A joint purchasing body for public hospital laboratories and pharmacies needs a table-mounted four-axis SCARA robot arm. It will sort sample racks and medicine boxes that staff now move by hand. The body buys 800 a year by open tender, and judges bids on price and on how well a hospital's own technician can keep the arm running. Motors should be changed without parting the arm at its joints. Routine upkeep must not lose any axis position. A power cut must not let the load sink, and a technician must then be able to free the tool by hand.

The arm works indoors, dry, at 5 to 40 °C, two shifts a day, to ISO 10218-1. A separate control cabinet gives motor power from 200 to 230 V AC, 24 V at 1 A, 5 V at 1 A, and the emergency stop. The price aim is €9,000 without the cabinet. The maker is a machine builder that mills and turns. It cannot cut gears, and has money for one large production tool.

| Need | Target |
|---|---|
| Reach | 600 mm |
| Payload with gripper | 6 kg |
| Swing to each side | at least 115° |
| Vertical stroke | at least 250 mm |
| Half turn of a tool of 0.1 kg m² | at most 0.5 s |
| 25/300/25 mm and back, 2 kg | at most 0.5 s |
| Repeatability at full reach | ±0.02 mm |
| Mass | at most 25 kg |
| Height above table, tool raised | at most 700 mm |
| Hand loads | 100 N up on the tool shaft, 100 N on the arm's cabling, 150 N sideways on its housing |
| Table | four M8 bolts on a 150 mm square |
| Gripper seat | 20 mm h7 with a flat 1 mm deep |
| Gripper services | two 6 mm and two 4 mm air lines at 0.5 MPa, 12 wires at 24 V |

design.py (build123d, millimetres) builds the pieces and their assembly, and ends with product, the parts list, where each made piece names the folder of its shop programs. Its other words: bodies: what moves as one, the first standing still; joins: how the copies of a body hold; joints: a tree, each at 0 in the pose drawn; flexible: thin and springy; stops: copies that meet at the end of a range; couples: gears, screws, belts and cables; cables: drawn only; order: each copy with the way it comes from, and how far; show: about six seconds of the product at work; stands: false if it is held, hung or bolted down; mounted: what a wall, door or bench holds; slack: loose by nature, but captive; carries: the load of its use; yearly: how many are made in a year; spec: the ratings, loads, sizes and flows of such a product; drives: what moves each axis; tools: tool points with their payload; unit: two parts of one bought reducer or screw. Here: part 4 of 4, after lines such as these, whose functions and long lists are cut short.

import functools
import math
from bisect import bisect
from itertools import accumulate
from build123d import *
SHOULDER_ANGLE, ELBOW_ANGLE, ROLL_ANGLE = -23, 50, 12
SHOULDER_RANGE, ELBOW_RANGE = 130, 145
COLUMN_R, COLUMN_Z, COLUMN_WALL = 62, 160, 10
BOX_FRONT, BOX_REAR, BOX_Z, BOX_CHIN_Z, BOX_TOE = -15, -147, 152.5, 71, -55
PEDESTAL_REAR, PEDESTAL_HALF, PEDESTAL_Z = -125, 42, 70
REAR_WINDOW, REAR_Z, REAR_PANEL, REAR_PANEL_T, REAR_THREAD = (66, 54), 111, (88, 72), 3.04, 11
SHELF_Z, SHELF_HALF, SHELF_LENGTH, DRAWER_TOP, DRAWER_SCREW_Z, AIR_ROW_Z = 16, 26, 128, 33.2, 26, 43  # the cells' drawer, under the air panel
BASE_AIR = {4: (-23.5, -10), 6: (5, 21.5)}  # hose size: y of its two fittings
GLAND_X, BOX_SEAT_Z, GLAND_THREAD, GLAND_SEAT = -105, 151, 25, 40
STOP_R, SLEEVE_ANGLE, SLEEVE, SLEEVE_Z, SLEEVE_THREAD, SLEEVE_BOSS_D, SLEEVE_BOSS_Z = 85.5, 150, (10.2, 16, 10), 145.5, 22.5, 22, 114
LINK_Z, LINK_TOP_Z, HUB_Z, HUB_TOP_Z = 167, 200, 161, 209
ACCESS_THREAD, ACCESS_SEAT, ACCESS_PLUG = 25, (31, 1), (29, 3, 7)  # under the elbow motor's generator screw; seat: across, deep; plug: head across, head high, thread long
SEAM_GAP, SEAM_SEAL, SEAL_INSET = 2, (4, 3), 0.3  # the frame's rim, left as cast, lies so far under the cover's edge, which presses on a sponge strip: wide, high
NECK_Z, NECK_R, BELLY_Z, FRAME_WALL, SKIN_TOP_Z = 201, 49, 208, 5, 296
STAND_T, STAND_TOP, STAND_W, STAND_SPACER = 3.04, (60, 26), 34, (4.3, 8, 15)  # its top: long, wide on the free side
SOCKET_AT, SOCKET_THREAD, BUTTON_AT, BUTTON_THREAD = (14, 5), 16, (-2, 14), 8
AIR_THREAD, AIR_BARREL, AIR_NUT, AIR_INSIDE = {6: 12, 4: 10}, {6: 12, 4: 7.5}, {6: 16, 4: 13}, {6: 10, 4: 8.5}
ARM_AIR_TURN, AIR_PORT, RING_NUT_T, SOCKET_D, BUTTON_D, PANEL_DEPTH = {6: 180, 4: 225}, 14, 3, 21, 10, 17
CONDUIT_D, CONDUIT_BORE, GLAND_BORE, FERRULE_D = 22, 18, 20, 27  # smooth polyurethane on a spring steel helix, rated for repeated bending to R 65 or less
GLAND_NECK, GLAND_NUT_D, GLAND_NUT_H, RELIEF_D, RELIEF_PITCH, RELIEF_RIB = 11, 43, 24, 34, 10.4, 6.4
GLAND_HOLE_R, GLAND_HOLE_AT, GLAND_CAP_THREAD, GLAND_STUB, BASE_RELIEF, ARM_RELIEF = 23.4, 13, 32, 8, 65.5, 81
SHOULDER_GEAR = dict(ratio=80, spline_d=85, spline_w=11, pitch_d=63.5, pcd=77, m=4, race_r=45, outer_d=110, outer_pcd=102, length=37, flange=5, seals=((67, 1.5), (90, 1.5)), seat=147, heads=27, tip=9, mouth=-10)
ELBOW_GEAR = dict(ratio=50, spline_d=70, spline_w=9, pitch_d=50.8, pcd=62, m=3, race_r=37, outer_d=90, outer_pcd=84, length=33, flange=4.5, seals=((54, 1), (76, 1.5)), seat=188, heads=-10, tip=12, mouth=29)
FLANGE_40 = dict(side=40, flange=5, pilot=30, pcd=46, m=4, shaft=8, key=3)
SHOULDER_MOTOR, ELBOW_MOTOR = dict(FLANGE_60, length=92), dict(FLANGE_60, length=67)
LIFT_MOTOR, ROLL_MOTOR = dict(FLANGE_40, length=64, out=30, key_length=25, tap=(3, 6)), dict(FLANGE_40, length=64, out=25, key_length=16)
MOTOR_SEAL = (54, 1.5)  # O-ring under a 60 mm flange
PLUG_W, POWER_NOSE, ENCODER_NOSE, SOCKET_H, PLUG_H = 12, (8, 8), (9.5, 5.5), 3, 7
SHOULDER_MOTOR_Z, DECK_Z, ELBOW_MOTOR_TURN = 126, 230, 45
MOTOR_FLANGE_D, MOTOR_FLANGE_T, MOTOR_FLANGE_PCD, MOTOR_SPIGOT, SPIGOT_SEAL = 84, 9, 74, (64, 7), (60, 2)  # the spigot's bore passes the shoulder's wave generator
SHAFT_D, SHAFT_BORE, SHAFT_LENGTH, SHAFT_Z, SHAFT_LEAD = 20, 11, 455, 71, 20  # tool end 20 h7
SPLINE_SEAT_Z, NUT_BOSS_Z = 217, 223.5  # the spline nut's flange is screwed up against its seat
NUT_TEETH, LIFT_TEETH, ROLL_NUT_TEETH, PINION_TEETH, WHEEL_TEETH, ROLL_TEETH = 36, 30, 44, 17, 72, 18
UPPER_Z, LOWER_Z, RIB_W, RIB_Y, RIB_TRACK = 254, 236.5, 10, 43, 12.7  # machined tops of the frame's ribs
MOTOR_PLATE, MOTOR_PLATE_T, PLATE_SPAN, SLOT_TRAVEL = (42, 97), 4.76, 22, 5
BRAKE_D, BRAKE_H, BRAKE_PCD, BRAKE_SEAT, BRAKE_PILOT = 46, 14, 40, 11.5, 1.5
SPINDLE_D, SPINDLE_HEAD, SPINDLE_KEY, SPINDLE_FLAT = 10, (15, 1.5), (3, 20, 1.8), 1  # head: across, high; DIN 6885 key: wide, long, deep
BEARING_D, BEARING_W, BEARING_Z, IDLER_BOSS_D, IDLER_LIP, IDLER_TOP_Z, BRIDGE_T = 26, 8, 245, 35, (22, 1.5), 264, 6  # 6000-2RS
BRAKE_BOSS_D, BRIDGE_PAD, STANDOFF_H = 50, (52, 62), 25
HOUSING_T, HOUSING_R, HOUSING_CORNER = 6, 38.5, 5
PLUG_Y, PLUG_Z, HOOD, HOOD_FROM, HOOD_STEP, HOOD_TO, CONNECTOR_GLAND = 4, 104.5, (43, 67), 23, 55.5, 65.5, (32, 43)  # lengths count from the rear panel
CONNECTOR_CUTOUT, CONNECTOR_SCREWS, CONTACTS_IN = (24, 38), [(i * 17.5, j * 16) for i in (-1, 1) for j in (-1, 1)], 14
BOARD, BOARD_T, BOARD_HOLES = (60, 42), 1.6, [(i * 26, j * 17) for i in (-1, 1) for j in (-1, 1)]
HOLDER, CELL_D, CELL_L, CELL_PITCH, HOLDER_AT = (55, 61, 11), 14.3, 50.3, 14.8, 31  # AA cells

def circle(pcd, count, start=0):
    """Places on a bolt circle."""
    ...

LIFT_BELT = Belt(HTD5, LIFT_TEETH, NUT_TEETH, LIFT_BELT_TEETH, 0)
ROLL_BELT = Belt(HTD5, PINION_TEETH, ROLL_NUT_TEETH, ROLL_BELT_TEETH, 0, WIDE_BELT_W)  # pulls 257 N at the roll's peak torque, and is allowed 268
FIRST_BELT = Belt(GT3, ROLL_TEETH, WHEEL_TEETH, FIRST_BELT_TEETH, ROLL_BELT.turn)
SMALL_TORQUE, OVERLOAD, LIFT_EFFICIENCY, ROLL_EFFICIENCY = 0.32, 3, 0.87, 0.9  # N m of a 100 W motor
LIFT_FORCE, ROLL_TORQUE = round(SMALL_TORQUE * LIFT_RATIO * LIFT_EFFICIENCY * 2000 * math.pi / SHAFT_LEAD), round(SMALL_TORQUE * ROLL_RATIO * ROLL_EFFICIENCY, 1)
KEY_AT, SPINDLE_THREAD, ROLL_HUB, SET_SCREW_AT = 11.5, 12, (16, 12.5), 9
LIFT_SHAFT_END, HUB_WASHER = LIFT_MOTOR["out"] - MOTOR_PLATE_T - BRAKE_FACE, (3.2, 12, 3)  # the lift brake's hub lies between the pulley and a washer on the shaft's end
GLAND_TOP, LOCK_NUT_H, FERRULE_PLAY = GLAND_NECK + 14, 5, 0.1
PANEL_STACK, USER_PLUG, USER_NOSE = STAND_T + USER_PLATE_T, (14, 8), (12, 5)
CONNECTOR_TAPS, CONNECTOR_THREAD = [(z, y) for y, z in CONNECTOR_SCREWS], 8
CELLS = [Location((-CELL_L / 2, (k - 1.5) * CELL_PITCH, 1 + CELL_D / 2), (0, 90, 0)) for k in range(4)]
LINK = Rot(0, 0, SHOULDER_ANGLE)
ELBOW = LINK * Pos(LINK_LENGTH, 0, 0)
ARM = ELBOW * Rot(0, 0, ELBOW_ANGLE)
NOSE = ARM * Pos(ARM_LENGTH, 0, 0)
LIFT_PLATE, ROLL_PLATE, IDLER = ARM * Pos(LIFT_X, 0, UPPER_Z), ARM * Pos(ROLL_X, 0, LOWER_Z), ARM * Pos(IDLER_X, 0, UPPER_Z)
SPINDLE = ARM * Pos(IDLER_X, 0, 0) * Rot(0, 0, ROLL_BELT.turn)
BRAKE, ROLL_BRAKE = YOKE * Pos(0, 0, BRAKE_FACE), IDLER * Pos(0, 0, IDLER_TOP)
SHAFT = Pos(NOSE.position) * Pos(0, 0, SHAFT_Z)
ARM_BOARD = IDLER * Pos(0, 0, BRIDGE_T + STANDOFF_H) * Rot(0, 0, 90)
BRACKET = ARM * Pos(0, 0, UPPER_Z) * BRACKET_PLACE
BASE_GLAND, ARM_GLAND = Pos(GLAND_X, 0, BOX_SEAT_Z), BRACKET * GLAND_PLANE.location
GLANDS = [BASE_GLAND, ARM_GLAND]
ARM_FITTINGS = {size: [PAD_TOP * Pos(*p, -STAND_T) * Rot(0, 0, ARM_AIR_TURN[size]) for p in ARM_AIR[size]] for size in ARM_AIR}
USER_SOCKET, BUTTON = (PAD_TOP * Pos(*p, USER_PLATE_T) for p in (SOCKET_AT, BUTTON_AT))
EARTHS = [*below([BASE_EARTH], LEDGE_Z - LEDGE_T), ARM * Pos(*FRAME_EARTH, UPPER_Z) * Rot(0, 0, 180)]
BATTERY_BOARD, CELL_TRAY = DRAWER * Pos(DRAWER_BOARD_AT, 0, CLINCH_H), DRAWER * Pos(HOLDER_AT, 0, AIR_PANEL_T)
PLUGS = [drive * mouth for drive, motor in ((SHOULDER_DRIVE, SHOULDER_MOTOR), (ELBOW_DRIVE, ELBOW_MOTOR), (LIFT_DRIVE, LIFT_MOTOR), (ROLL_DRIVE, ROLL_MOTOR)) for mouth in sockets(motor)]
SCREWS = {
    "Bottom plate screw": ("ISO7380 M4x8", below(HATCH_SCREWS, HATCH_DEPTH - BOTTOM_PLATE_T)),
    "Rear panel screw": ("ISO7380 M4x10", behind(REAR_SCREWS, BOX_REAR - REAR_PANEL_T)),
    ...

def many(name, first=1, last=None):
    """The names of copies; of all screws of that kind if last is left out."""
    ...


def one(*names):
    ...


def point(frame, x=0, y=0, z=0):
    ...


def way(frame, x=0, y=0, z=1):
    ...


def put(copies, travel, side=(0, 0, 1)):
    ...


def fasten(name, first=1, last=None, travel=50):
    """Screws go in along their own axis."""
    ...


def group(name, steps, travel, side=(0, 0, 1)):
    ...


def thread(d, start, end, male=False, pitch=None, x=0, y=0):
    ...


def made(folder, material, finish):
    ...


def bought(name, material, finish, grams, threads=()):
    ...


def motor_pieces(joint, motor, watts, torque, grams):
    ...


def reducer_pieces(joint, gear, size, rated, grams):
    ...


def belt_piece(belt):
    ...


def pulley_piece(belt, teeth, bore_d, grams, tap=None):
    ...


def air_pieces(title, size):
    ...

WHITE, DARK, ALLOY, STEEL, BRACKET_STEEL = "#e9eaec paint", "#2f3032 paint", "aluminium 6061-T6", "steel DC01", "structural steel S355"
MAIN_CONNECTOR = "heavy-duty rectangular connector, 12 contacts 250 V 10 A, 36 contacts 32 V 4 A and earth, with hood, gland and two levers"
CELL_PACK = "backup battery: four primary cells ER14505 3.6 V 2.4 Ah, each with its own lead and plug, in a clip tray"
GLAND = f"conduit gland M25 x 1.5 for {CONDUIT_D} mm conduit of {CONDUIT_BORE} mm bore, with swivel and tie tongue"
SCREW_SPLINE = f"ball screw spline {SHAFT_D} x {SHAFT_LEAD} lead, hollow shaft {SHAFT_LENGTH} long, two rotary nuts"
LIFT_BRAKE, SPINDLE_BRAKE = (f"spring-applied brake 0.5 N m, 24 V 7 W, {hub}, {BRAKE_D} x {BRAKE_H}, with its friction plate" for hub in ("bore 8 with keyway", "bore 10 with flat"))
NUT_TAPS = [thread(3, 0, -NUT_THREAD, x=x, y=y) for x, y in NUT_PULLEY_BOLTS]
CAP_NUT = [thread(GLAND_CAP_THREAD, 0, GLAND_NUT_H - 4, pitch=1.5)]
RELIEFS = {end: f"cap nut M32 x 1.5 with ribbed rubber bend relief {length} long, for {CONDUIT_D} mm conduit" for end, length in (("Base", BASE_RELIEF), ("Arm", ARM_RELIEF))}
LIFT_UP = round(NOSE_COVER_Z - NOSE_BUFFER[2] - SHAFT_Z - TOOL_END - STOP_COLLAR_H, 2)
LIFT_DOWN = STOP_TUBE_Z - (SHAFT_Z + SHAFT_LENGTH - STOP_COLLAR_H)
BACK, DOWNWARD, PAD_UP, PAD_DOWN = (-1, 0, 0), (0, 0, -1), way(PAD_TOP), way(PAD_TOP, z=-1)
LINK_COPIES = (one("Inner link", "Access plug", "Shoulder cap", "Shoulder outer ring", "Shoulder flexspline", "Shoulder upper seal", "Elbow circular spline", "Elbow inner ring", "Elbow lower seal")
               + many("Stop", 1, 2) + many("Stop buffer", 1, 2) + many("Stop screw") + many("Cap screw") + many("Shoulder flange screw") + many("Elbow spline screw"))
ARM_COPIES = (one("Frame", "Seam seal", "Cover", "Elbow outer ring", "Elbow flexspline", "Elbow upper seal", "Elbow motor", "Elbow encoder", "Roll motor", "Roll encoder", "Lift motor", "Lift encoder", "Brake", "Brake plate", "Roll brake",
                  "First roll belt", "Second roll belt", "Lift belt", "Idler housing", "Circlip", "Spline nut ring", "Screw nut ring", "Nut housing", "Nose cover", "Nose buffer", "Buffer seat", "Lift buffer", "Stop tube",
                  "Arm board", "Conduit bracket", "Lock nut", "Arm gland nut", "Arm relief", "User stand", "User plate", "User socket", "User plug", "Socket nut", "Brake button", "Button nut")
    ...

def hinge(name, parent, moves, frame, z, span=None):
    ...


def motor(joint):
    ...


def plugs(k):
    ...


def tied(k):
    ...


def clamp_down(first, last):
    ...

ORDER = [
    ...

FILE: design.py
    *group("elbow drive", [{"put": ["Frame-1"]}, fasten("Lug screw"), put(one("Elbow upper seal"), 40, DOWNWARD), put(one("Elbow flexspline"), 50, DOWNWARD), put(one("Elbow inner ring", "Elbow outer ring"), 40, DOWNWARD),
                           fasten("Elbow flange screw", travel=70), put(one("Elbow circular spline"), 30, DOWNWARD), put(["Motor seal-2"], 70), put(motor("Elbow"), 110), fasten("Large motor screw", 5, 8, 90), plugs(2),
                           put(one("Elbow wave generator"), 50, DOWNWARD), put(["End washer-2"], 20, DOWNWARD), fasten("Generator screw", 2, 2), put(one("Elbow lower seal"), 20, DOWNWARD)], 60),
    fasten("Elbow spline screw"), put(one("Access plug"), 20, DOWNWARD), put(many("Dowel", 1, 2), 30), put(["Earth tag-2"], 50), fasten("Earth screw", 2, 2),
    put(one("Spline nut ring", "Nut ball bearing", "Spline nut"), 70, DOWNWARD), put(one("Nose cover"), 20, DOWNWARD), fasten("Spline ring screw"), put(one("Nose buffer"), 20, DOWNWARD),
    put(one("Roll nut pulley"), 50), fasten("Pulley screw", 1, 6), put(one("First roll belt"), 70),
    *group("roll drive", [{"put": ["Motor plate-1"]}, put(motor("Roll"), 40), fasten("Small motor screw", 1, 4, 80), put(one("Roll motor pulley"), 30, DOWNWARD), fasten("Roll set screw", travel=30), plugs(4)], 80),
    *clamp_down(1, 2),
    *group("lift drive", [{"put": ["Motor plate-2"]}, put(motor("Lift"), 40), fasten("Small motor screw", 5, 8, 80), put(one("Lift motor pulley"), 30, DOWNWARD), fasten("Lift set screw", travel=30), put(one("Lift belt"), 40, DOWNWARD),
                          *group("lift brake", [{"put": ["Brake plate-1"]}, put(many("Dowel", 3, 4), 20), put(one("Brake", "Brake disc"), 20, DOWNWARD), fasten("Brake screw", 1, 3)], 40, DOWNWARD), fasten("Brake plate screw", travel=80),
                          put(one("Hub washer"), 20, DOWNWARD), fasten("Hub screw"), plugs(3)], 110),
    *clamp_down(3, 6),
    # The idler is built in its housing, and goes down through the slack lift belt into the first roll belt.
    *group("idler", [{"put": ["Idler housing-1"]}, *(put([f"Bearing inner ring-{k}", f"Bearing outer ring-{k}"], 30) for k in (1, 2)), put(one("Circlip"), 20),
                     *group("spindle", [{"put": ["Spindle-1"]}, put(one("Key"), 10, way(SPINDLE, 1, 0, 0)), put(one("Large idler pulley"), 60), put(one("Small idler pulley"), 60), put(one("Second roll belt"), 60)], 70, DOWNWARD),
                     put(one("Roll brake", "Roll brake disc"), 30), fasten("Brake screw", 4, 6), put(["End washer-3"], 30), fasten("Spindle screw"), put(many("Standoff", 1, 4), 20)], 90),
    *clamp_down(7, 10), put(one("Arm board"), 20), fasten("Board screw", 5, 8),
    # The screw nut never leaves the shaft; the spline nut's balls are caged.
    *group("ball screw", [{"put": ["Screw nut ring-1", "Nut ball bearing-2", "Screw nut-1", "Shaft-1"]}, put(one("Nut housing"), 210, DOWNWARD), fasten("Screw ring screw"), put(one("Nut pulley"), 200, DOWNWARD), fasten("Pulley screw", 7, 12)], 250),
    fasten("Housing screw"), *(put(one(name), 270) for name in ("Buffer seat", "Lift buffer", "Stop tube")),
    *group("conduit bracket", [{"put": ["Conduit bracket-1"]}, put(["Conduit gland-2", "Gland swivel-2"], 30, way(ARM_GLAND)), put(one("Lock nut"), 20, way(ARM_GLAND, z=-1))], 80), fasten("Bracket screw"), tied(2),
    put(many("Stand spacer", 1, 2), 40),
    *group("user stand", [{"put": ["User stand-1"]}, put(one("User plate"), 20, PAD_UP), put(many("Large air elbow", 1, 2) + many("Small air elbow", 1, 2), 30, PAD_DOWN), put(many("Large air nut", 3, 4) + many("Small air nut", 3, 4), 20, PAD_UP),
                          put(one("User socket", "Brake button"), 30, PAD_UP), put(one("Socket nut", "Button nut"), 30, PAD_DOWN), put(one("User plug"), 10, PAD_DOWN)], 100),
    fasten("Stand screw", travel=100), put(one("Seam seal"), 300),
    *group("cover", [{"put": ["Cover-1"]}, put(many("Insert", 1, 4), 60, DOWNWARD)], 300), fasten("Cover screw", travel=100), put(one("Arm gland nut", "Arm relief"), 40, way(ARM_GLAND)),
    put(["Collar-1"], 60, DOWNWARD), put(["Collar-2"], 20), fasten("Collar screw", travel=30),
    put(many("Stop sleeve", 1, 2), 70), fasten("Sleeve screw", travel=70), put(["Conduit gland-1", "Gland swivel-1"], 70), put(one("Base gland nut", "Base relief"), 60), tied(1),
    *group("air panel", [{"put": ["Air panel-1"]}, put(many("Large air union", 1, 2) + many("Small air union", 1, 2), 30, (1, 0, 0)), put(many("Large air nut", 1, 2) + many("Small air nut", 1, 2), 20, BACK)], 18, BACK),
    fasten("Air panel screw", 1, 2),
    *group("rear panel", [{"put": ["Rear panel-1"]}, put(one("Connector housing", "Contact block", "Connector hood", "Connector gland") + many("Connector lever", 1, 2), 30, BACK), fasten("Connector screw")], 90, BACK),
    fasten("Rear panel screw"),
    *group("drawer", [{"put": ["Battery drawer-1"]}, put(many("Clinch standoff", 1, 4), 15, DOWNWARD), put(one("Battery board"), 20), fasten("Board screw", 1, 4, 20), put(one("Cell tray") + many("Cell", 1, 4), 30)], 150, BACK),
    fasten("Air panel screw", 3, 4), put(one("Bottom plate"), 20, DOWNWARD), fasten("Bottom plate screw"),
]

BEND = 3.3  # of a cable's diameter


def route(body, frame, corners, d):
    """Points and headings along straight runs that are joined by arcs."""
    corners = [Vector(p) for p in corners]
    runs = [(b - a).normalized() for a, b in zip(corners, corners[1:])]
    marks = [(corners[0], runs[0])]
    for corner, a, b in zip(corners[1:], runs, runs[1:]):
        half = math.radians(a.get_angle(b)) / 2
        lead = BEND * d * math.tan(half)
        marks += [(corner - a * lead, a), (corner + (b - a).normalized() * BEND * d * (1 / math.cos(half) - 1), (a + b).normalized()), (corner + b * lead, b)]
    marks.append((corners[-1], runs[-1]))
    return [[body, point(frame, *p), way(frame, *heading)] for k, (p, heading) in enumerate(marks) if not k or (p - marks[k - 1][0]).length > 0.5]


def in_arm(frame, x=0, y=0, z=0):
    return (ARM.inverse() * frame * Pos(x, y, z)).position


# The conduit's arch: body, place, heading.
ARCH = [("base", Vector(point(BASE_GLAND, z=GLAND_NECK + GLAND_NUT_H + BASE_RELIEF)), Vector(0, 0, 1)), ("base", Vector(-40, -23, 454), Vector(0.66, -0.22, 0.72).normalized()),
        ("inner link", Vector(97, -64, 513), Vector(0.95, -0.31, 0).normalized()), ("outer arm", Vector(point(ARM_GLAND, z=GLAND_NECK + GLAND_NUT_H + ARM_RELIEF)), Vector(way(ARM_GLAND, z=-1)))]
ACROSS = Vector(0, 0, 1).cross(ARCH[2][2])


def strand(d, angle, radius, start, finish):
    """A cable or hose from its corners in the base, through the conduit at that place in its bore, to its corners in the arm."""
    def offset(heading):
        across = (ACROSS - heading * ACROSS.dot(heading)).normalized()
        return (across * math.sin(math.radians(angle)) + across.cross(heading) * math.cos(math.radians(angle))) * radius

    rise, fall = offset(ARCH[0][2]) + Vector(GLAND_X, 0), in_arm(ARM_GLAND, z=-1) - in_arm(ARM_GLAND)
    mouth = in_arm(Pos(Vector(point(ARM_GLAND, z=2 - GLAND_STUB - radius / 2)) + offset(ARCH[-1][2])))
    corner = mouth
    for _ in range(8):
        corner = mouth + fall * BEND * d * math.tan(math.radians(fall.get_angle(Vector(finish[0]) - corner)) / 2)
    corners = [(rise.X if x is None else x, rise.Y if y is None else y, z) for x, y, z in [*start, (None, None, COLUMN_Z)]]
    return route("base", Location(), corners, d) + [[body, point(Pos(p + offset(heading))), way(Location(), *heading)] for body, p, heading in ARCH] + route("outer arm", ARM, [mouth, corner, *finish], d)


def cable(d, finish, through):
    return {"d": d, "finish": finish, "through": through}


def from_contacts(z):
    return [(CONTACTS_X, None, z), (None, None, z)]


def from_union(size, k):
    y = BASE_AIR[size][k]
    return [(PEDESTAL_REAR + AIR_PORT, y, AIR_ROW_Z), (PEDESTAL_REAR + AIR_PORT + BEND * size + 1, y, AIR_ROW_Z), (PEDESTAL_REAR + AIR_PORT + BEND * size + 1, y / 2, PEDESTAL_Z), (None, None, REAR_Z)]


def to_elbow(size, k, run):
    return [in_arm(ARM_FITTINGS[size][k], AIR_PORT + out, 0, -AIR_INSIDE[size]) for out in (run, 0)]


def to_plug(k, side, *runs):
    """Into the side of a motor's plug."""
    return [in_arm(PLUGS[k], 0, -side * (PLUG_W / 2 + run), PLUG_H / 2) for run in (*runs, 0)]


def from_board(socket, z):
    return [in_arm(ARM_BOARD, *ARM_SOCKETS[socket], BOARD_T), in_arm(Pos(*point(ARM_BOARD, *ARM_SOCKETS[socket])[:2], z))]


def from_cell(k):
    start, y = point(CELL_TRAY * CELLS[k], -4.5, 0, CELL_L - 1.2), CELL_SOCKETS[k][1]
    return [start, (start[0] + 4, *start[1:]), *(point(BATTERY_BOARD, CELL_SOCKETS[k][0] - run, y, BOARD_T + 2.8) for run in (9, 3))]


# The lines in the conduit are thin-walled, high-flex types: they fill 58 % of its bore.
CONTACTS_X, POWER_D, TRUNK_D, USER_D, ENCODER_LEAD_D, PAIR_D, CELL_LEAD_D, BOND_D, SHOULDER_POWER_D = BOX_REAR + CONTACTS_IN, 3.6, 4.6, 5, 3.5, 2.6, 1.4, 1.8, 5.5
ARM_SOCKETS = {"trunk": (0, 14), "elbow": (19, 4), "lift": (-19, -6), "roll": (-19, 4), "brake": (15, -14), "button": (3, -14), "roll brake": (-7, -14)}
CELL_SOCKETS, BACKUP_SOCKET = [(-13, (k - 1.5) * 7) for k in range(4)], (24, 0)
POWER, SIGNAL, HOSE = "orange plastic", "grey plastic", "blue plastic"
SWIVELS = [[f"{end} swivel", point(place, z=GLAND_NECK + 1), way(place, z=along)] for end, place, along in zip(("base", "arm"), GLANDS, (1, -1))]
USER_OUT = [in_arm(USER_SOCKET, *circle(2 * run, 1, 185)[0], -PANEL_DEPTH - USER_PLUG[1] / 2) for run in (85, USER_PLUG[0] / 2)]
CABLES = [
    cable(CONDUIT_D, "black rubber", [SWIVELS[0], *([body, point(Pos(p)), way(Location(), *heading)] for body, p, heading in ARCH), SWIVELS[1]]),
    cable(POWER_D, POWER, strand(POWER_D, 0, 7.1, from_contacts(118), [(31, -27, 300), *to_plug(2, 1, 35)])),
    cable(POWER_D, POWER, strand(POWER_D, -38, 7.1, from_contacts(112), [(38, -26.5, 300), *to_plug(4, 1)])),
    cable(POWER_D, POWER, strand(POWER_D, 38, 7.1, from_contacts(106), [(36, -22, 301), *to_plug(6, 1, 66)])),
    cable(TRUNK_D, SIGNAL, strand(TRUNK_D, 88, 6.7, from_contacts(100), [(32, 0, 301), (62, 31, 304), (156, 33, 306), *from_board("trunk", 306)[::-1]])),
    cable(USER_D, SIGNAL, strand(USER_D, 143, 6.5, from_contacts(94), USER_OUT)),
    cable(6, HOSE, strand(6, 204, 6, from_union(6, 0), to_elbow(6, 0, 23))), cable(6, HOSE, strand(6, 24, 1, from_union(6, 1), to_elbow(6, 1, 23))),
    cable(4, HOSE, strand(4, 253, 7, from_union(4, 0), [(60, -27, 330), *to_elbow(4, 0, 9)])), cable(4, HOSE, strand(4, 288, 7, from_union(4, 1), [(60, -27, 325.5), *to_elbow(4, 1, 13)])),
    cable(SHOULDER_POWER_D, POWER, route("base", Location(), [(CONTACTS_X, 12, 90), (-105, 14, 90), (-62, 0, PLUGS[0].position.Z), point(PLUGS[0], z=PLUG_H)], SHOULDER_POWER_D)),
    cable(ENCODER_LEAD_D, SIGNAL, route("base", Location(), [(CONTACTS_X, 12, 96), (-100, 20, 96), (-56, 8, PLUGS[1].position.Z), point(PLUGS[1], z=PLUG_H)], ENCODER_LEAD_D)),
    cable(ENCODER_LEAD_D, SIGNAL, route("outer arm", ARM, [*from_board("elbow", 299.5), (155, 31.5, 297), (105, 31.5, 289), (61, 26.5, 289), *to_plug(3, 1, 21)], ENCODER_LEAD_D)),
    cable(ENCODER_LEAD_D, SIGNAL, route("outer arm", ARM, [*from_board("lift", PLUGS[5].position.Z), *to_plug(5, -1)], ENCODER_LEAD_D)),
    cable(ENCODER_LEAD_D, SIGNAL, route("outer arm", ARM, [*from_board("roll", 301), *to_plug(7, -1, 10)], ENCODER_LEAD_D)),
    cable(PAIR_D, "red plastic", route("outer arm", ARM, [*from_board("brake", 297), (178, 36, 293), (107.3, 36, 284), (107.3, 36, 227), in_arm(BRAKE, *circle(BRAKE_D, 1, 124)[0], 9.5)], PAIR_D)),
    cable(PAIR_D, "red plastic", route("outer arm", ARM, [*from_board("roll brake", 297), (222, -7, 297), (222, -7, 273), in_arm(ROLL_BRAKE, *circle(BRAKE_D, 1, -18)[0], 9)], PAIR_D)),
    cable(PAIR_D, "red plastic", route("outer arm", ARM, [*from_board("button", 312), *(in_arm(BUTTON, z=-PANEL_DEPTH - run) for run in (15, 0))], PAIR_D)),
    *(cable(CELL_LEAD_D, "red plastic", route("base", Location(), from_cell(k), CELL_LEAD_D)) for k in range(len(CELLS))),
    cable(PAIR_D, "red plastic", route("base", Location(), [*(point(BATTERY_BOARD, BACKUP_SOCKET[0] - run, 0, BOARD_T + 2.8) for run in (3, 14)), (-40, -8, 30), (-62, -25, 32), (-75, -25, 102), (-116, -14, 102), (CONTACTS_X, -5, 102)], PAIR_D)),
    cable(PAIR_D, "green plastic", route("base", Location(), [*(point(EARTHS[0], x, 0, 1.5) for x in (-12, -24)), (-102, 25, 120), *((BOX_REAR + 9, y, 116) for y in (27, PLUG_Y + CONNECTOR_CUTOUT[0] / 2 - 1))], PAIR_D)),
    cable(BOND_D, "green plastic", route("outer arm", ARM, [*(in_arm(EARTHS[1], x, 0, 1.5) for x in (-12, -21)), *to_plug(2, -1, 12)], BOND_D)),
]

product = {
    "name": "Four-axis SCARA robot",
    "yearly": 800,
    "pieces": {
        "Base": made("base", "aluminium A356", WHITE), "Inner link": made("link", "aluminium A356", WHITE), "Frame": made("frame", "aluminium A356", DARK), "Cover": made("cover", "ABS", "#f2f3f5 plastic"),
        "Bottom plate": made("bottom_plate", STEEL, "zinc steel"), "Rear panel": made("rear_panel", STEEL, WHITE), "Air panel": made("air_panel", STEEL, WHITE), "Battery drawer": made("battery_drawer", STEEL, WHITE),
        "Battery board": made("battery_board", "FR4", "green plastic"), "Arm board": made("arm_board", "FR4", "green plastic"),
        "Support plate": made("support_plate", "steel C45", "blackened steel"), "End washer": made("end_washer", "steel C45", "blackened steel"), "Shoulder cap": made("shoulder_cap", "aluminium 5052-H32", WHITE),
        "Stop": made("stop", "alloy steel 42CrMo4", "nickel"), "Motor plate": made("motor_plate", "mild steel S235", "zinc steel"), "Brake plate": made("brake_plate", ALLOY, "aluminium"), "Motor flange": made("motor_flange", ALLOY, "aluminium"),
        "Spindle": made("spindle", "steel C45", "blackened steel"), "Idler housing": made("idler_housing", ALLOY, "aluminium"), "Nut pulley": made("nut_pulley", ALLOY, "aluminium"), "Roll nut pulley": made("roll_nut_pulley", ALLOY, "aluminium"),
        "Nut housing": made("nut_housing", "mild steel S235", "blackened steel"), "Nose cover": made("nose_cover", BRACKET_STEEL, "blackened steel"), "Collar": made("collar", "steel C45", "nickel"),
        "Buffer seat": made("buffer_seat", "steel C45", "blackened steel"), "Stop tube": made("stop_tube", "steel C45", "nickel"),
        "Stop buffer": made("stop_buffer", "rubber", "#c4c5c7 plastic"), "Lift buffer": made("lift_buffer", "rubber", "black rubber"), "Nose buffer": made("nose_buffer", "rubber", "black rubber"),
        "Conduit bracket": made("conduit_bracket", BRACKET_STEEL, "zinc steel"), "User stand": made("user_stand", BRACKET_STEEL, "zinc steel"), "User plate": made("user_plate", "aluminium 5052-H32", "aluminium"),
        **motor_pieces("Shoulder", SHOULDER_MOTOR, 400, 1.27, (930, 270, 60)), **motor_pieces("Elbow", ELBOW_MOTOR, 200, 0.64, (620, 180, 60)),
        **motor_pieces("Lift", LIFT_MOTOR, 100, SMALL_TORQUE, (330, 85, 35)), **motor_pieces("Roll", ROLL_MOTOR, 100, SMALL_TORQUE, (330, 85, 35)),
        **reducer_pieces("Shoulder", SHOULDER_GEAR, 25, 63, (185, 225, 260, 400, 380)), **reducer_pieces("Elbow", ELBOW_GEAR, 20, 25, (115, 135, 165, 275, 230)),
        "Motor seal": {"bought": "ORING {}x{}".format(*MOTOR_SEAL)}, "Spigot seal": {"bought": "ORING {}x{}".format(*SPIGOT_SEAL)},
        "Seam seal": bought("self-adhesive EPDM sponge strip {} x {}, cut to length".format(*SEAM_SEAL), "foam", "black rubber", 2),
        "Motor plug": bought("keyed servo motor plug, right-angled, 250 V 9 A", "PBT-GF30", "black plastic", 4), "Encoder plug": bought("keyed encoder plug, right-angled, 5 contacts 30 V 1 A", "PBT-GF30", "grey plastic", 3),
        "Shaft": bought(SCREW_SPLINE, "hardened shaft steel", "bright steel", 780),
        "Spline nut": bought(SCREW_SPLINE, "bearing steel 100Cr6", "bright steel", 320, NUT_TAPS), "Screw nut": bought(SCREW_SPLINE, "bearing steel 100Cr6", "bright steel", 260, NUT_TAPS),
        "Spline nut ring": bought(SCREW_SPLINE, "bearing steel 100Cr6", "blackened steel", 135), "Screw nut ring": bought(SCREW_SPLINE, "bearing steel 100Cr6", "blackened steel", 130),
        "Nut ball bearing": bought(SCREW_SPLINE, "bearing steel 100Cr6", "bright steel", 11),
        "Brake": bought(LIFT_BRAKE, "mild steel S235", "zinc steel", 125), "Brake disc": bought(LIFT_BRAKE, "steel C45", "blackened steel", 16),
        "Hub washer": bought("steel spacer washer {} x {} x {}".format(*HUB_WASHER), "steel C45", "zinc steel", 2.5),
        "Roll brake": bought(SPINDLE_BRAKE, "mild steel S235", "zinc steel", 125), "Roll brake disc": bought(SPINDLE_BRAKE, "steel C45", "blackened steel", 12),
        "Lift belt": belt_piece(LIFT_BELT), "First roll belt": belt_piece(FIRST_BELT), "Second roll belt": belt_piece(ROLL_BELT),
        "Lift motor pulley": pulley_piece(LIFT_BELT, LIFT_TEETH, FLANGE_40["shaft"], 48, (4, 0)), "Roll motor pulley": pulley_piece(FIRST_BELT, ROLL_TEETH, FLANGE_40["shaft"], 8, (3, SET_SCREW_AT)),
        "Large idler pulley": pulley_piece(FIRST_BELT, WHEEL_TEETH, SPINDLE_D, 92), "Small idler pulley": pulley_piece(ROLL_BELT, PINION_TEETH, SPINDLE_D, 20),
        "Bearing inner ring": {"bought": "BEARING 6000"}, "Bearing outer ring": {"bought": "BEARING 6000"},
        "Circlip": bought("bore circlip DIN 472 26 x 1.2, groove 27.2 x 1.3", "spring steel", "blackened steel", 1.6) | {"flexible": True},
        "Key": bought("parallel key DIN6885 A 3 x 3 x 20, steel C45", "steel C45", "bright steel", 1.4),
        "Standoff": bought("male-female hexagon standoff M3 x 25 + 6, 5.5 across flats, brass", "brass", "brass", 5.57, [thread(3, -0.75, -6, True), thread(3, STANDOFF_H, STANDOFF_H - 6)]),
        "Clinch standoff": {"bought": "STANDOFF M3x4"}, "Insert": {"bought": "INSERT M4x8"}, "Washer": {"bought": "ISO7089 M4"}, "Dowel": {"bought": "ISO2338 3x12"},
        "Connector housing": bought(MAIN_CONNECTOR, "aluminium A380", "#d0d1d3 paint", 115, [thread(3, 0, CONNECTOR_THREAD, x=x, y=-y) for x, y in CONNECTOR_TAPS]),
        "Connector hood": bought(MAIN_CONNECTOR, "aluminium A380", "#d0d1d3 paint", 105), "Contact block": bought(MAIN_CONNECTOR, "PC", "grey plastic", 95),
        "Connector gland": bought(MAIN_CONNECTOR, "brass C360", "nickel", 130), "Connector lever": bought(MAIN_CONNECTOR, "PA6-GF30", "#3a3b3d plastic", 11),
        "Earth tag": bought("serrated earth ring tag M4, 0.5 to 1.5 mm2, crimped", "copper", "tin", 1),
        "Cell tray": bought(CELL_PACK, "ABS", "black plastic", 15), "Cell": bought(CELL_PACK, "stainless steel 304", "#6a4aa0 plastic", 18),
        "Stop sleeve": bought("steel spacer sleeve {} x {} x {}".format(*SLEEVE), "steel C45", "zinc steel", 9), "Stand spacer": bought("steel spacer sleeve {} x {} x {}".format(*STAND_SPACER), "steel C45", "zinc steel", 4),
        "Harness tie": bought("cable tie 3.6 x 140, nylon, 180 N", "pa66", "natural white nylon", 0.71) | {"flexible": True},
        "Conduit gland": bought(GLAND, "PA6", "#c9cacc plastic", 14, [thread(GLAND_THREAD, 0, -GLAND_STUB, True), thread(GLAND_CAP_THREAD, GLAND_NECK / 2, GLAND_TOP, True, 1.5)]),
        "Gland swivel": bought(GLAND, "acetal (POM)", "black plastic", 4),
        "Lock nut": bought("gland lock nut M25 x 1.5, 30 across flats", "brass C360", "nickel", 12, [thread(GLAND_THREAD, 0, LOCK_NUT_H)]),
        "Access plug": bought("blanking plug M25 x 1.5 with O-ring, hexagon socket 10", "PA6", "#c9cacc plastic", 6, [thread(ACCESS_THREAD, 0, -ACCESS_PLUG[2], True)]),
        "Base gland nut": bought(RELIEFS["Base"], "PA6", "#c9cacc plastic", 18, CAP_NUT), "Base relief": bought(RELIEFS["Base"], "rubber", "black rubber", 28),
        "Arm gland nut": bought(RELIEFS["Arm"], "PA6", "#1c1c1d plastic", 18, CAP_NUT), "Arm relief": bought(RELIEFS["Arm"], "rubber", "black rubber", 35),
        **air_pieces("Large", 6), **air_pieces("Small", 4),
        "User socket": bought("circular panel socket M16 x 0.75, 19 contacts, 30 V 1 A", "brass C360", "#e4e5e7 plastic", 16, [thread(SOCKET_THREAD, 0, -PANEL_DEPTH, True, 0.75)]),
        "User plug": bought("keyed plug, right-angled, 19 contacts, 30 V 1 A", "PBT-GF30", "black plastic", 4),
        "Socket nut": bought("knurled ring nut M16 x 0.75", "brass C360", "nickel", 3, [thread(SOCKET_THREAD, 0, RING_NUT_T, pitch=0.75)]),
        "Brake button": bought("sealed push button M8 x 0.75, momentary, flush, 24 V 1 A", "stainless steel 303", "aluminium", 5, [thread(BUTTON_THREAD, 0, -PANEL_DEPTH, True, 0.75)]),
        "Button nut": bought("knurled ring nut M8 x 0.75", "brass C360", "nickel", 1, [thread(BUTTON_THREAD, 0, RING_NUT_T, pitch=0.75)]),
        **{name: {"bought": size, **({"finish": "zinc steel"} if name in ("Sleeve screw", "Earth screw") else {"finish": "blackened steel"} if name in ("Lug screw", "Spline ring screw") else {})} for name, (size, _) in SCREWS.items()},
    },
    "bodies": {
        "base": ["Base-1"], "inner link": LINK_COPIES, "outer arm": ARM_COPIES,
        "spline nut": one("Spline nut", "Roll nut pulley") + many("Pulley screw", 1, 6), "shaft": ["Shaft-1", *many("Collar", 1, 2), *many("Collar screw")],
        "shoulder rotor": one("Shoulder rotor", "Shoulder wave generator", "End washer", "Generator screw"), "elbow rotor": one("Elbow rotor", "Elbow wave generator") + ["End washer-2", "Generator screw-2"],
        "screw nut": ["Screw nut-1", "Nut pulley-1", *many("Pulley screw", 7, 12)], "lift rotor": one("Lift rotor", "Lift motor pulley", "Lift set screw", "Brake disc", "Hub washer", "Hub screw"),
        "idler": one("Spindle", "Key", "Large idler pulley", "Small idler pulley", "Roll brake disc", "Spindle screw") + ["End washer-3", *many("Bearing inner ring", 1, 2)], "roll rotor": one("Roll rotor", "Roll motor pulley", "Roll set screw"),
        "base swivel": ["Gland swivel-1"], "arm swivel": ["Gland swivel-2"],
    },
    "joins": [
        *([f"{plug} plug-{k + 1}", f"{joint} {part}-1", "press"] for k, joint in enumerate(("Shoulder", "Elbow", "Lift", "Roll")) for plug, part in (("Motor", "motor"), ("Encoder", "encoder"))), ["User plug-1", "User socket-1", "press"],
        # The standoffs are clinched, and the knurled inserts are melted in
        *([copy, host, "press"] for name, count, host in (("Clinch standoff", 4, "Battery drawer-1"), ("Insert", 4, "Cover-1")) for copy in many(name, 1, count)),
        *([copy, "Frame-1", "press"] for copy in many("Dowel", 1, 2)), *([copy, "Brake plate-1", "press"] for copy in many("Dowel", 3, 4)),
        *([copy, "Shaft-1", "clamp"] for copy in many("Collar", 1, 2)), ["Circlip-1", "Idler housing-1", "snap"],
        ["Cell tray-1", "Battery drawer-1", "glue"], ["Seam seal-1", "Frame-1", "glue"],  # both are self-adhesive
        *([f"Stop buffer-{k}", f"Stop-{k}", "glue"] for k in (1, 2)), ["Nose buffer-1", "Nose cover-1", "glue"],
        ["Buffer seat-1", "Screw nut ring-1", "glue"], ["Lift buffer-1", "Buffer seat-1", "glue"], ["Stop tube-1", "Lift buffer-1", "glue"],
        *([f"Harness tie-{k}", f"Conduit gland-{k}", "tie"] for k in (1, 2)),
    ],

    "joints": [
        hinge("shoulder", "base", "inner link", LINK, LINK_Z, [-SHOULDER_RANGE - SHOULDER_ANGLE, SHOULDER_RANGE - SHOULDER_ANGLE]),
        hinge("elbow", "inner link", "outer arm", ELBOW, BELLY_Z, [-ELBOW_RANGE - ELBOW_ANGLE, ELBOW_RANGE - ELBOW_ANGLE]),
        hinge("roll", "outer arm", "spline nut", NOSE, SPLINE_SEAT_Z, [-360, 360]),
        {"name": "lift", "type": "slide", "on": "spline nut", "moves": "shaft", "at": point(NOSE, z=SPLINE_SEAT_Z), "axis": [0, 0, 1], "range": [LIFT_DOWN, LIFT_UP]},
        hinge("shoulder rotor", "base", "shoulder rotor", LINK, SHOULDER_MOTOR_Z), hinge("elbow rotor", "outer arm", "elbow rotor", ELBOW, DECK_Z),
        hinge("screw nut", "outer arm", "screw nut", NOSE, UPPER_Z + HOUSING_T), hinge("lift rotor", "outer arm", "lift rotor", LIFT_PLATE, UPPER_Z + MOTOR_PLATE_T),
        hinge("idler", "outer arm", "idler", IDLER, BEARING_Z + BEARING_W), hinge("roll rotor", "outer arm", "roll rotor", ROLL_PLATE, LOWER_Z + MOTOR_PLATE_T),
        *({"name": body, "type": "hinge", "on": parent, "moves": body, "at": place, "axis": axis, "slack": True} for (body, place, axis), parent in zip(SWIVELS, ("base", "outer arm"))),
    ],
    # The controller ends each range. Shoulder and elbow meet their buffered stops 8 and 5 degrees further on; the lift's range is given from collar to collar, though the controller stops short of both
    "stops": [{"joint": "lift", "at": LIFT_UP, "between": ["Collar-1", "Nose buffer-1"]}, {"joint": "lift", "at": LIFT_DOWN, "between": ["Collar-2", "Stop tube-1"]}],
    "couples": [
        {"follows": "shoulder rotor", "drive": "shoulder", "ratio": -SHOULDER_GEAR["ratio"], "between": one("Shoulder wave generator", "Shoulder flexspline"), "unit": True},
        {"follows": "elbow rotor", "drive": "elbow", "ratio": -ELBOW_GEAR["ratio"] - 1, "between": one("Elbow wave generator", "Elbow flexspline"), "unit": True},
        # The screw nut also turns once with each turn of the roll, or the shaft would rise by its lead; a couple has only one drive
        {"follows": "screw nut", "drive": "lift", "ratio": -360 / SHAFT_LEAD, "between": one("Screw nut", "Shaft"), "unit": True},
        {"follows": "lift rotor", "drive": "screw nut", "between": ["Lift motor pulley-1", "Nut pulley-1"], "belt": "Lift belt-1"},
        {"follows": "idler", "drive": "roll", "between": one("Small idler pulley", "Roll nut pulley"), "belt": "Second roll belt-1"},
        {"follows": "roll rotor", "drive": "idler", "between": one("Roll motor pulley", "Large idler pulley"), "belt": "First roll belt-1"},
    ],
    # Shoulder and elbow are rated by their reducers. The two large motors are sealed, and shed their heat into the castings that carry them.
    # Both nuts are braked, or the shaft would screw itself down. A full payload puts 0.22 N m on each: 0.18 at the lift's brake and 0.08 at the roll's, which hold 0.5.
    "drives": [
        {"joint": "shoulder", "by": one("Shoulder motor", "Shoulder rotor"), "rated": 63, "peak": 137, "speed": 375},
        {"joint": "elbow", "by": one("Elbow motor", "Elbow rotor"), "rated": 25, "peak": 56, "speed": 600},
        {"joint": "lift", "by": one("Lift motor", "Lift rotor"), "rated": LIFT_FORCE, "peak": OVERLOAD * LIFT_FORCE, "speed": 1100, "brake": True, "with": "roll"},
        {"joint": "roll", "by": one("Roll motor", "Roll rotor"), "rated": ROLL_TORQUE, "peak": OVERLOAD * ROLL_TORQUE, "speed": 2000, "brake": True},
    ],
    "tools": [{"on": "Shaft-1", "at": point(SHAFT), "payload_kg": 6}],
    # Supply rails, all from the controller's cabinet by the main connector, and fused there: three-phase drives on 200-230 V AC, 5 V 1 A for the encoders, 24 V 1 A for the brakes.
    # Four 3.6 V cells in the base's drawer keep the turn counts, one for each encoder: each has its own plug, fuse, diode and resistor on the battery board; a five-core lead, long enough for the drawer's pull, runs on to the connector.
    # Shoulder motor: 400 W drive, 2.8 A rated, 8.4 A peak, its own power cable 4 x 0.5 mm2; its encoder: RS-485 input, its own lead.
    # Elbow, lift and roll motors: drives of 200 W (1.6 A, 4.8 A peak) and twice 100 W (1.1 A, 3.3 A peak), a power cable 4 x 0.35 mm2 each through the conduit.
    # Their encoders: RS-485 inputs, by the 14-core signal trunk to the arm board and a lead each from there.
    # Lift and roll brakes, 0.29 A each: the controller's brake output, by the trunk, the arm board and a lead each; the button on the user plate closes both coils to 0 V by its own lead.
    # A 24 V 1.2 Ah battery unit at the cabinet backs the coils' 24 V in a power cut, while the brake output opens. The drives for lift and roll short their motors' windings when off or dead.
    # User socket: 16 cores of 0.2 mm2, 30 V 1 A. Air: two 6 mm and two 4 mm hoses, 0.59 MPa.
    # Earth: each motor by its cable's fourth core; the base by a wire from the connector, the frame by a wire from the elbow motor's plug, each to a screw of its own. The inner link holds no wiring.
    # The two-channel stop button is on the controller: it takes the torque off all four drives and drops the brakes' output.
    # Cables with several cores are drawn as one, and end at the middle of their socket
    # The conduit and its two rubber reliefs bend freely from gland nut to gland nut, 710 mm, and lie fast to no link; the points between only give the arch its shape
    "cables": CABLES,
    # All screws in metal are set with threadlocker; the elbow motor's four, whose holes open into the reducer's grease, with a sealing grade.
    # The cover's four screws hold in plastic, by inserts: they go in dry, to 0.6 N m. The boards' screws and standoffs take 0.5 N m.
    # The harness is finished on the bench with its glands and plugs. Its arm end is laid into the bracket's slot and plugged in the open; its crimped contacts pass the cover's and the base's holes and then clip into the connector.
    # The belts are tensioned idler first, then motors; the order leaves that and the harness out
    "order": ORDER,
    "show": [{"move": {"lift": -55}, "seconds": 0.6}, {"move": {"lift": 80}, "seconds": 0.7}, {"move": {"shoulder": 85, "elbow": -10, "roll": 180}, "seconds": 1.3}, {"move": {"lift": -55}, "seconds": 0.6},
             {"move": {"lift": 80}, "seconds": 0.6}, {"move": {"shoulder": -50, "elbow": 35, "roll": -180}, "seconds": 1.5}, {"move": {"shoulder": 0, "elbow": 0, "roll": 0, "lift": 0}, "seconds": 1}],
    "stands": False,
    "mounted": ["Base-1"],
    "carries": [{"on": ["Shaft-1"], "newtons": 60}],
    "spec": {"grams": 20000,
             "loads": [{"on": "Shaft-1", "newtons": 100, "way": [0, 0, 1], "at": point(SHAFT)}, {"on": "Arm gland nut-1", "newtons": 100, "way": way(BRACKET, -1, 0, 0)},
                       {"on": "Cover-1", "newtons": 150, "way": way(ARM, 0, 1, 0)}]},
}
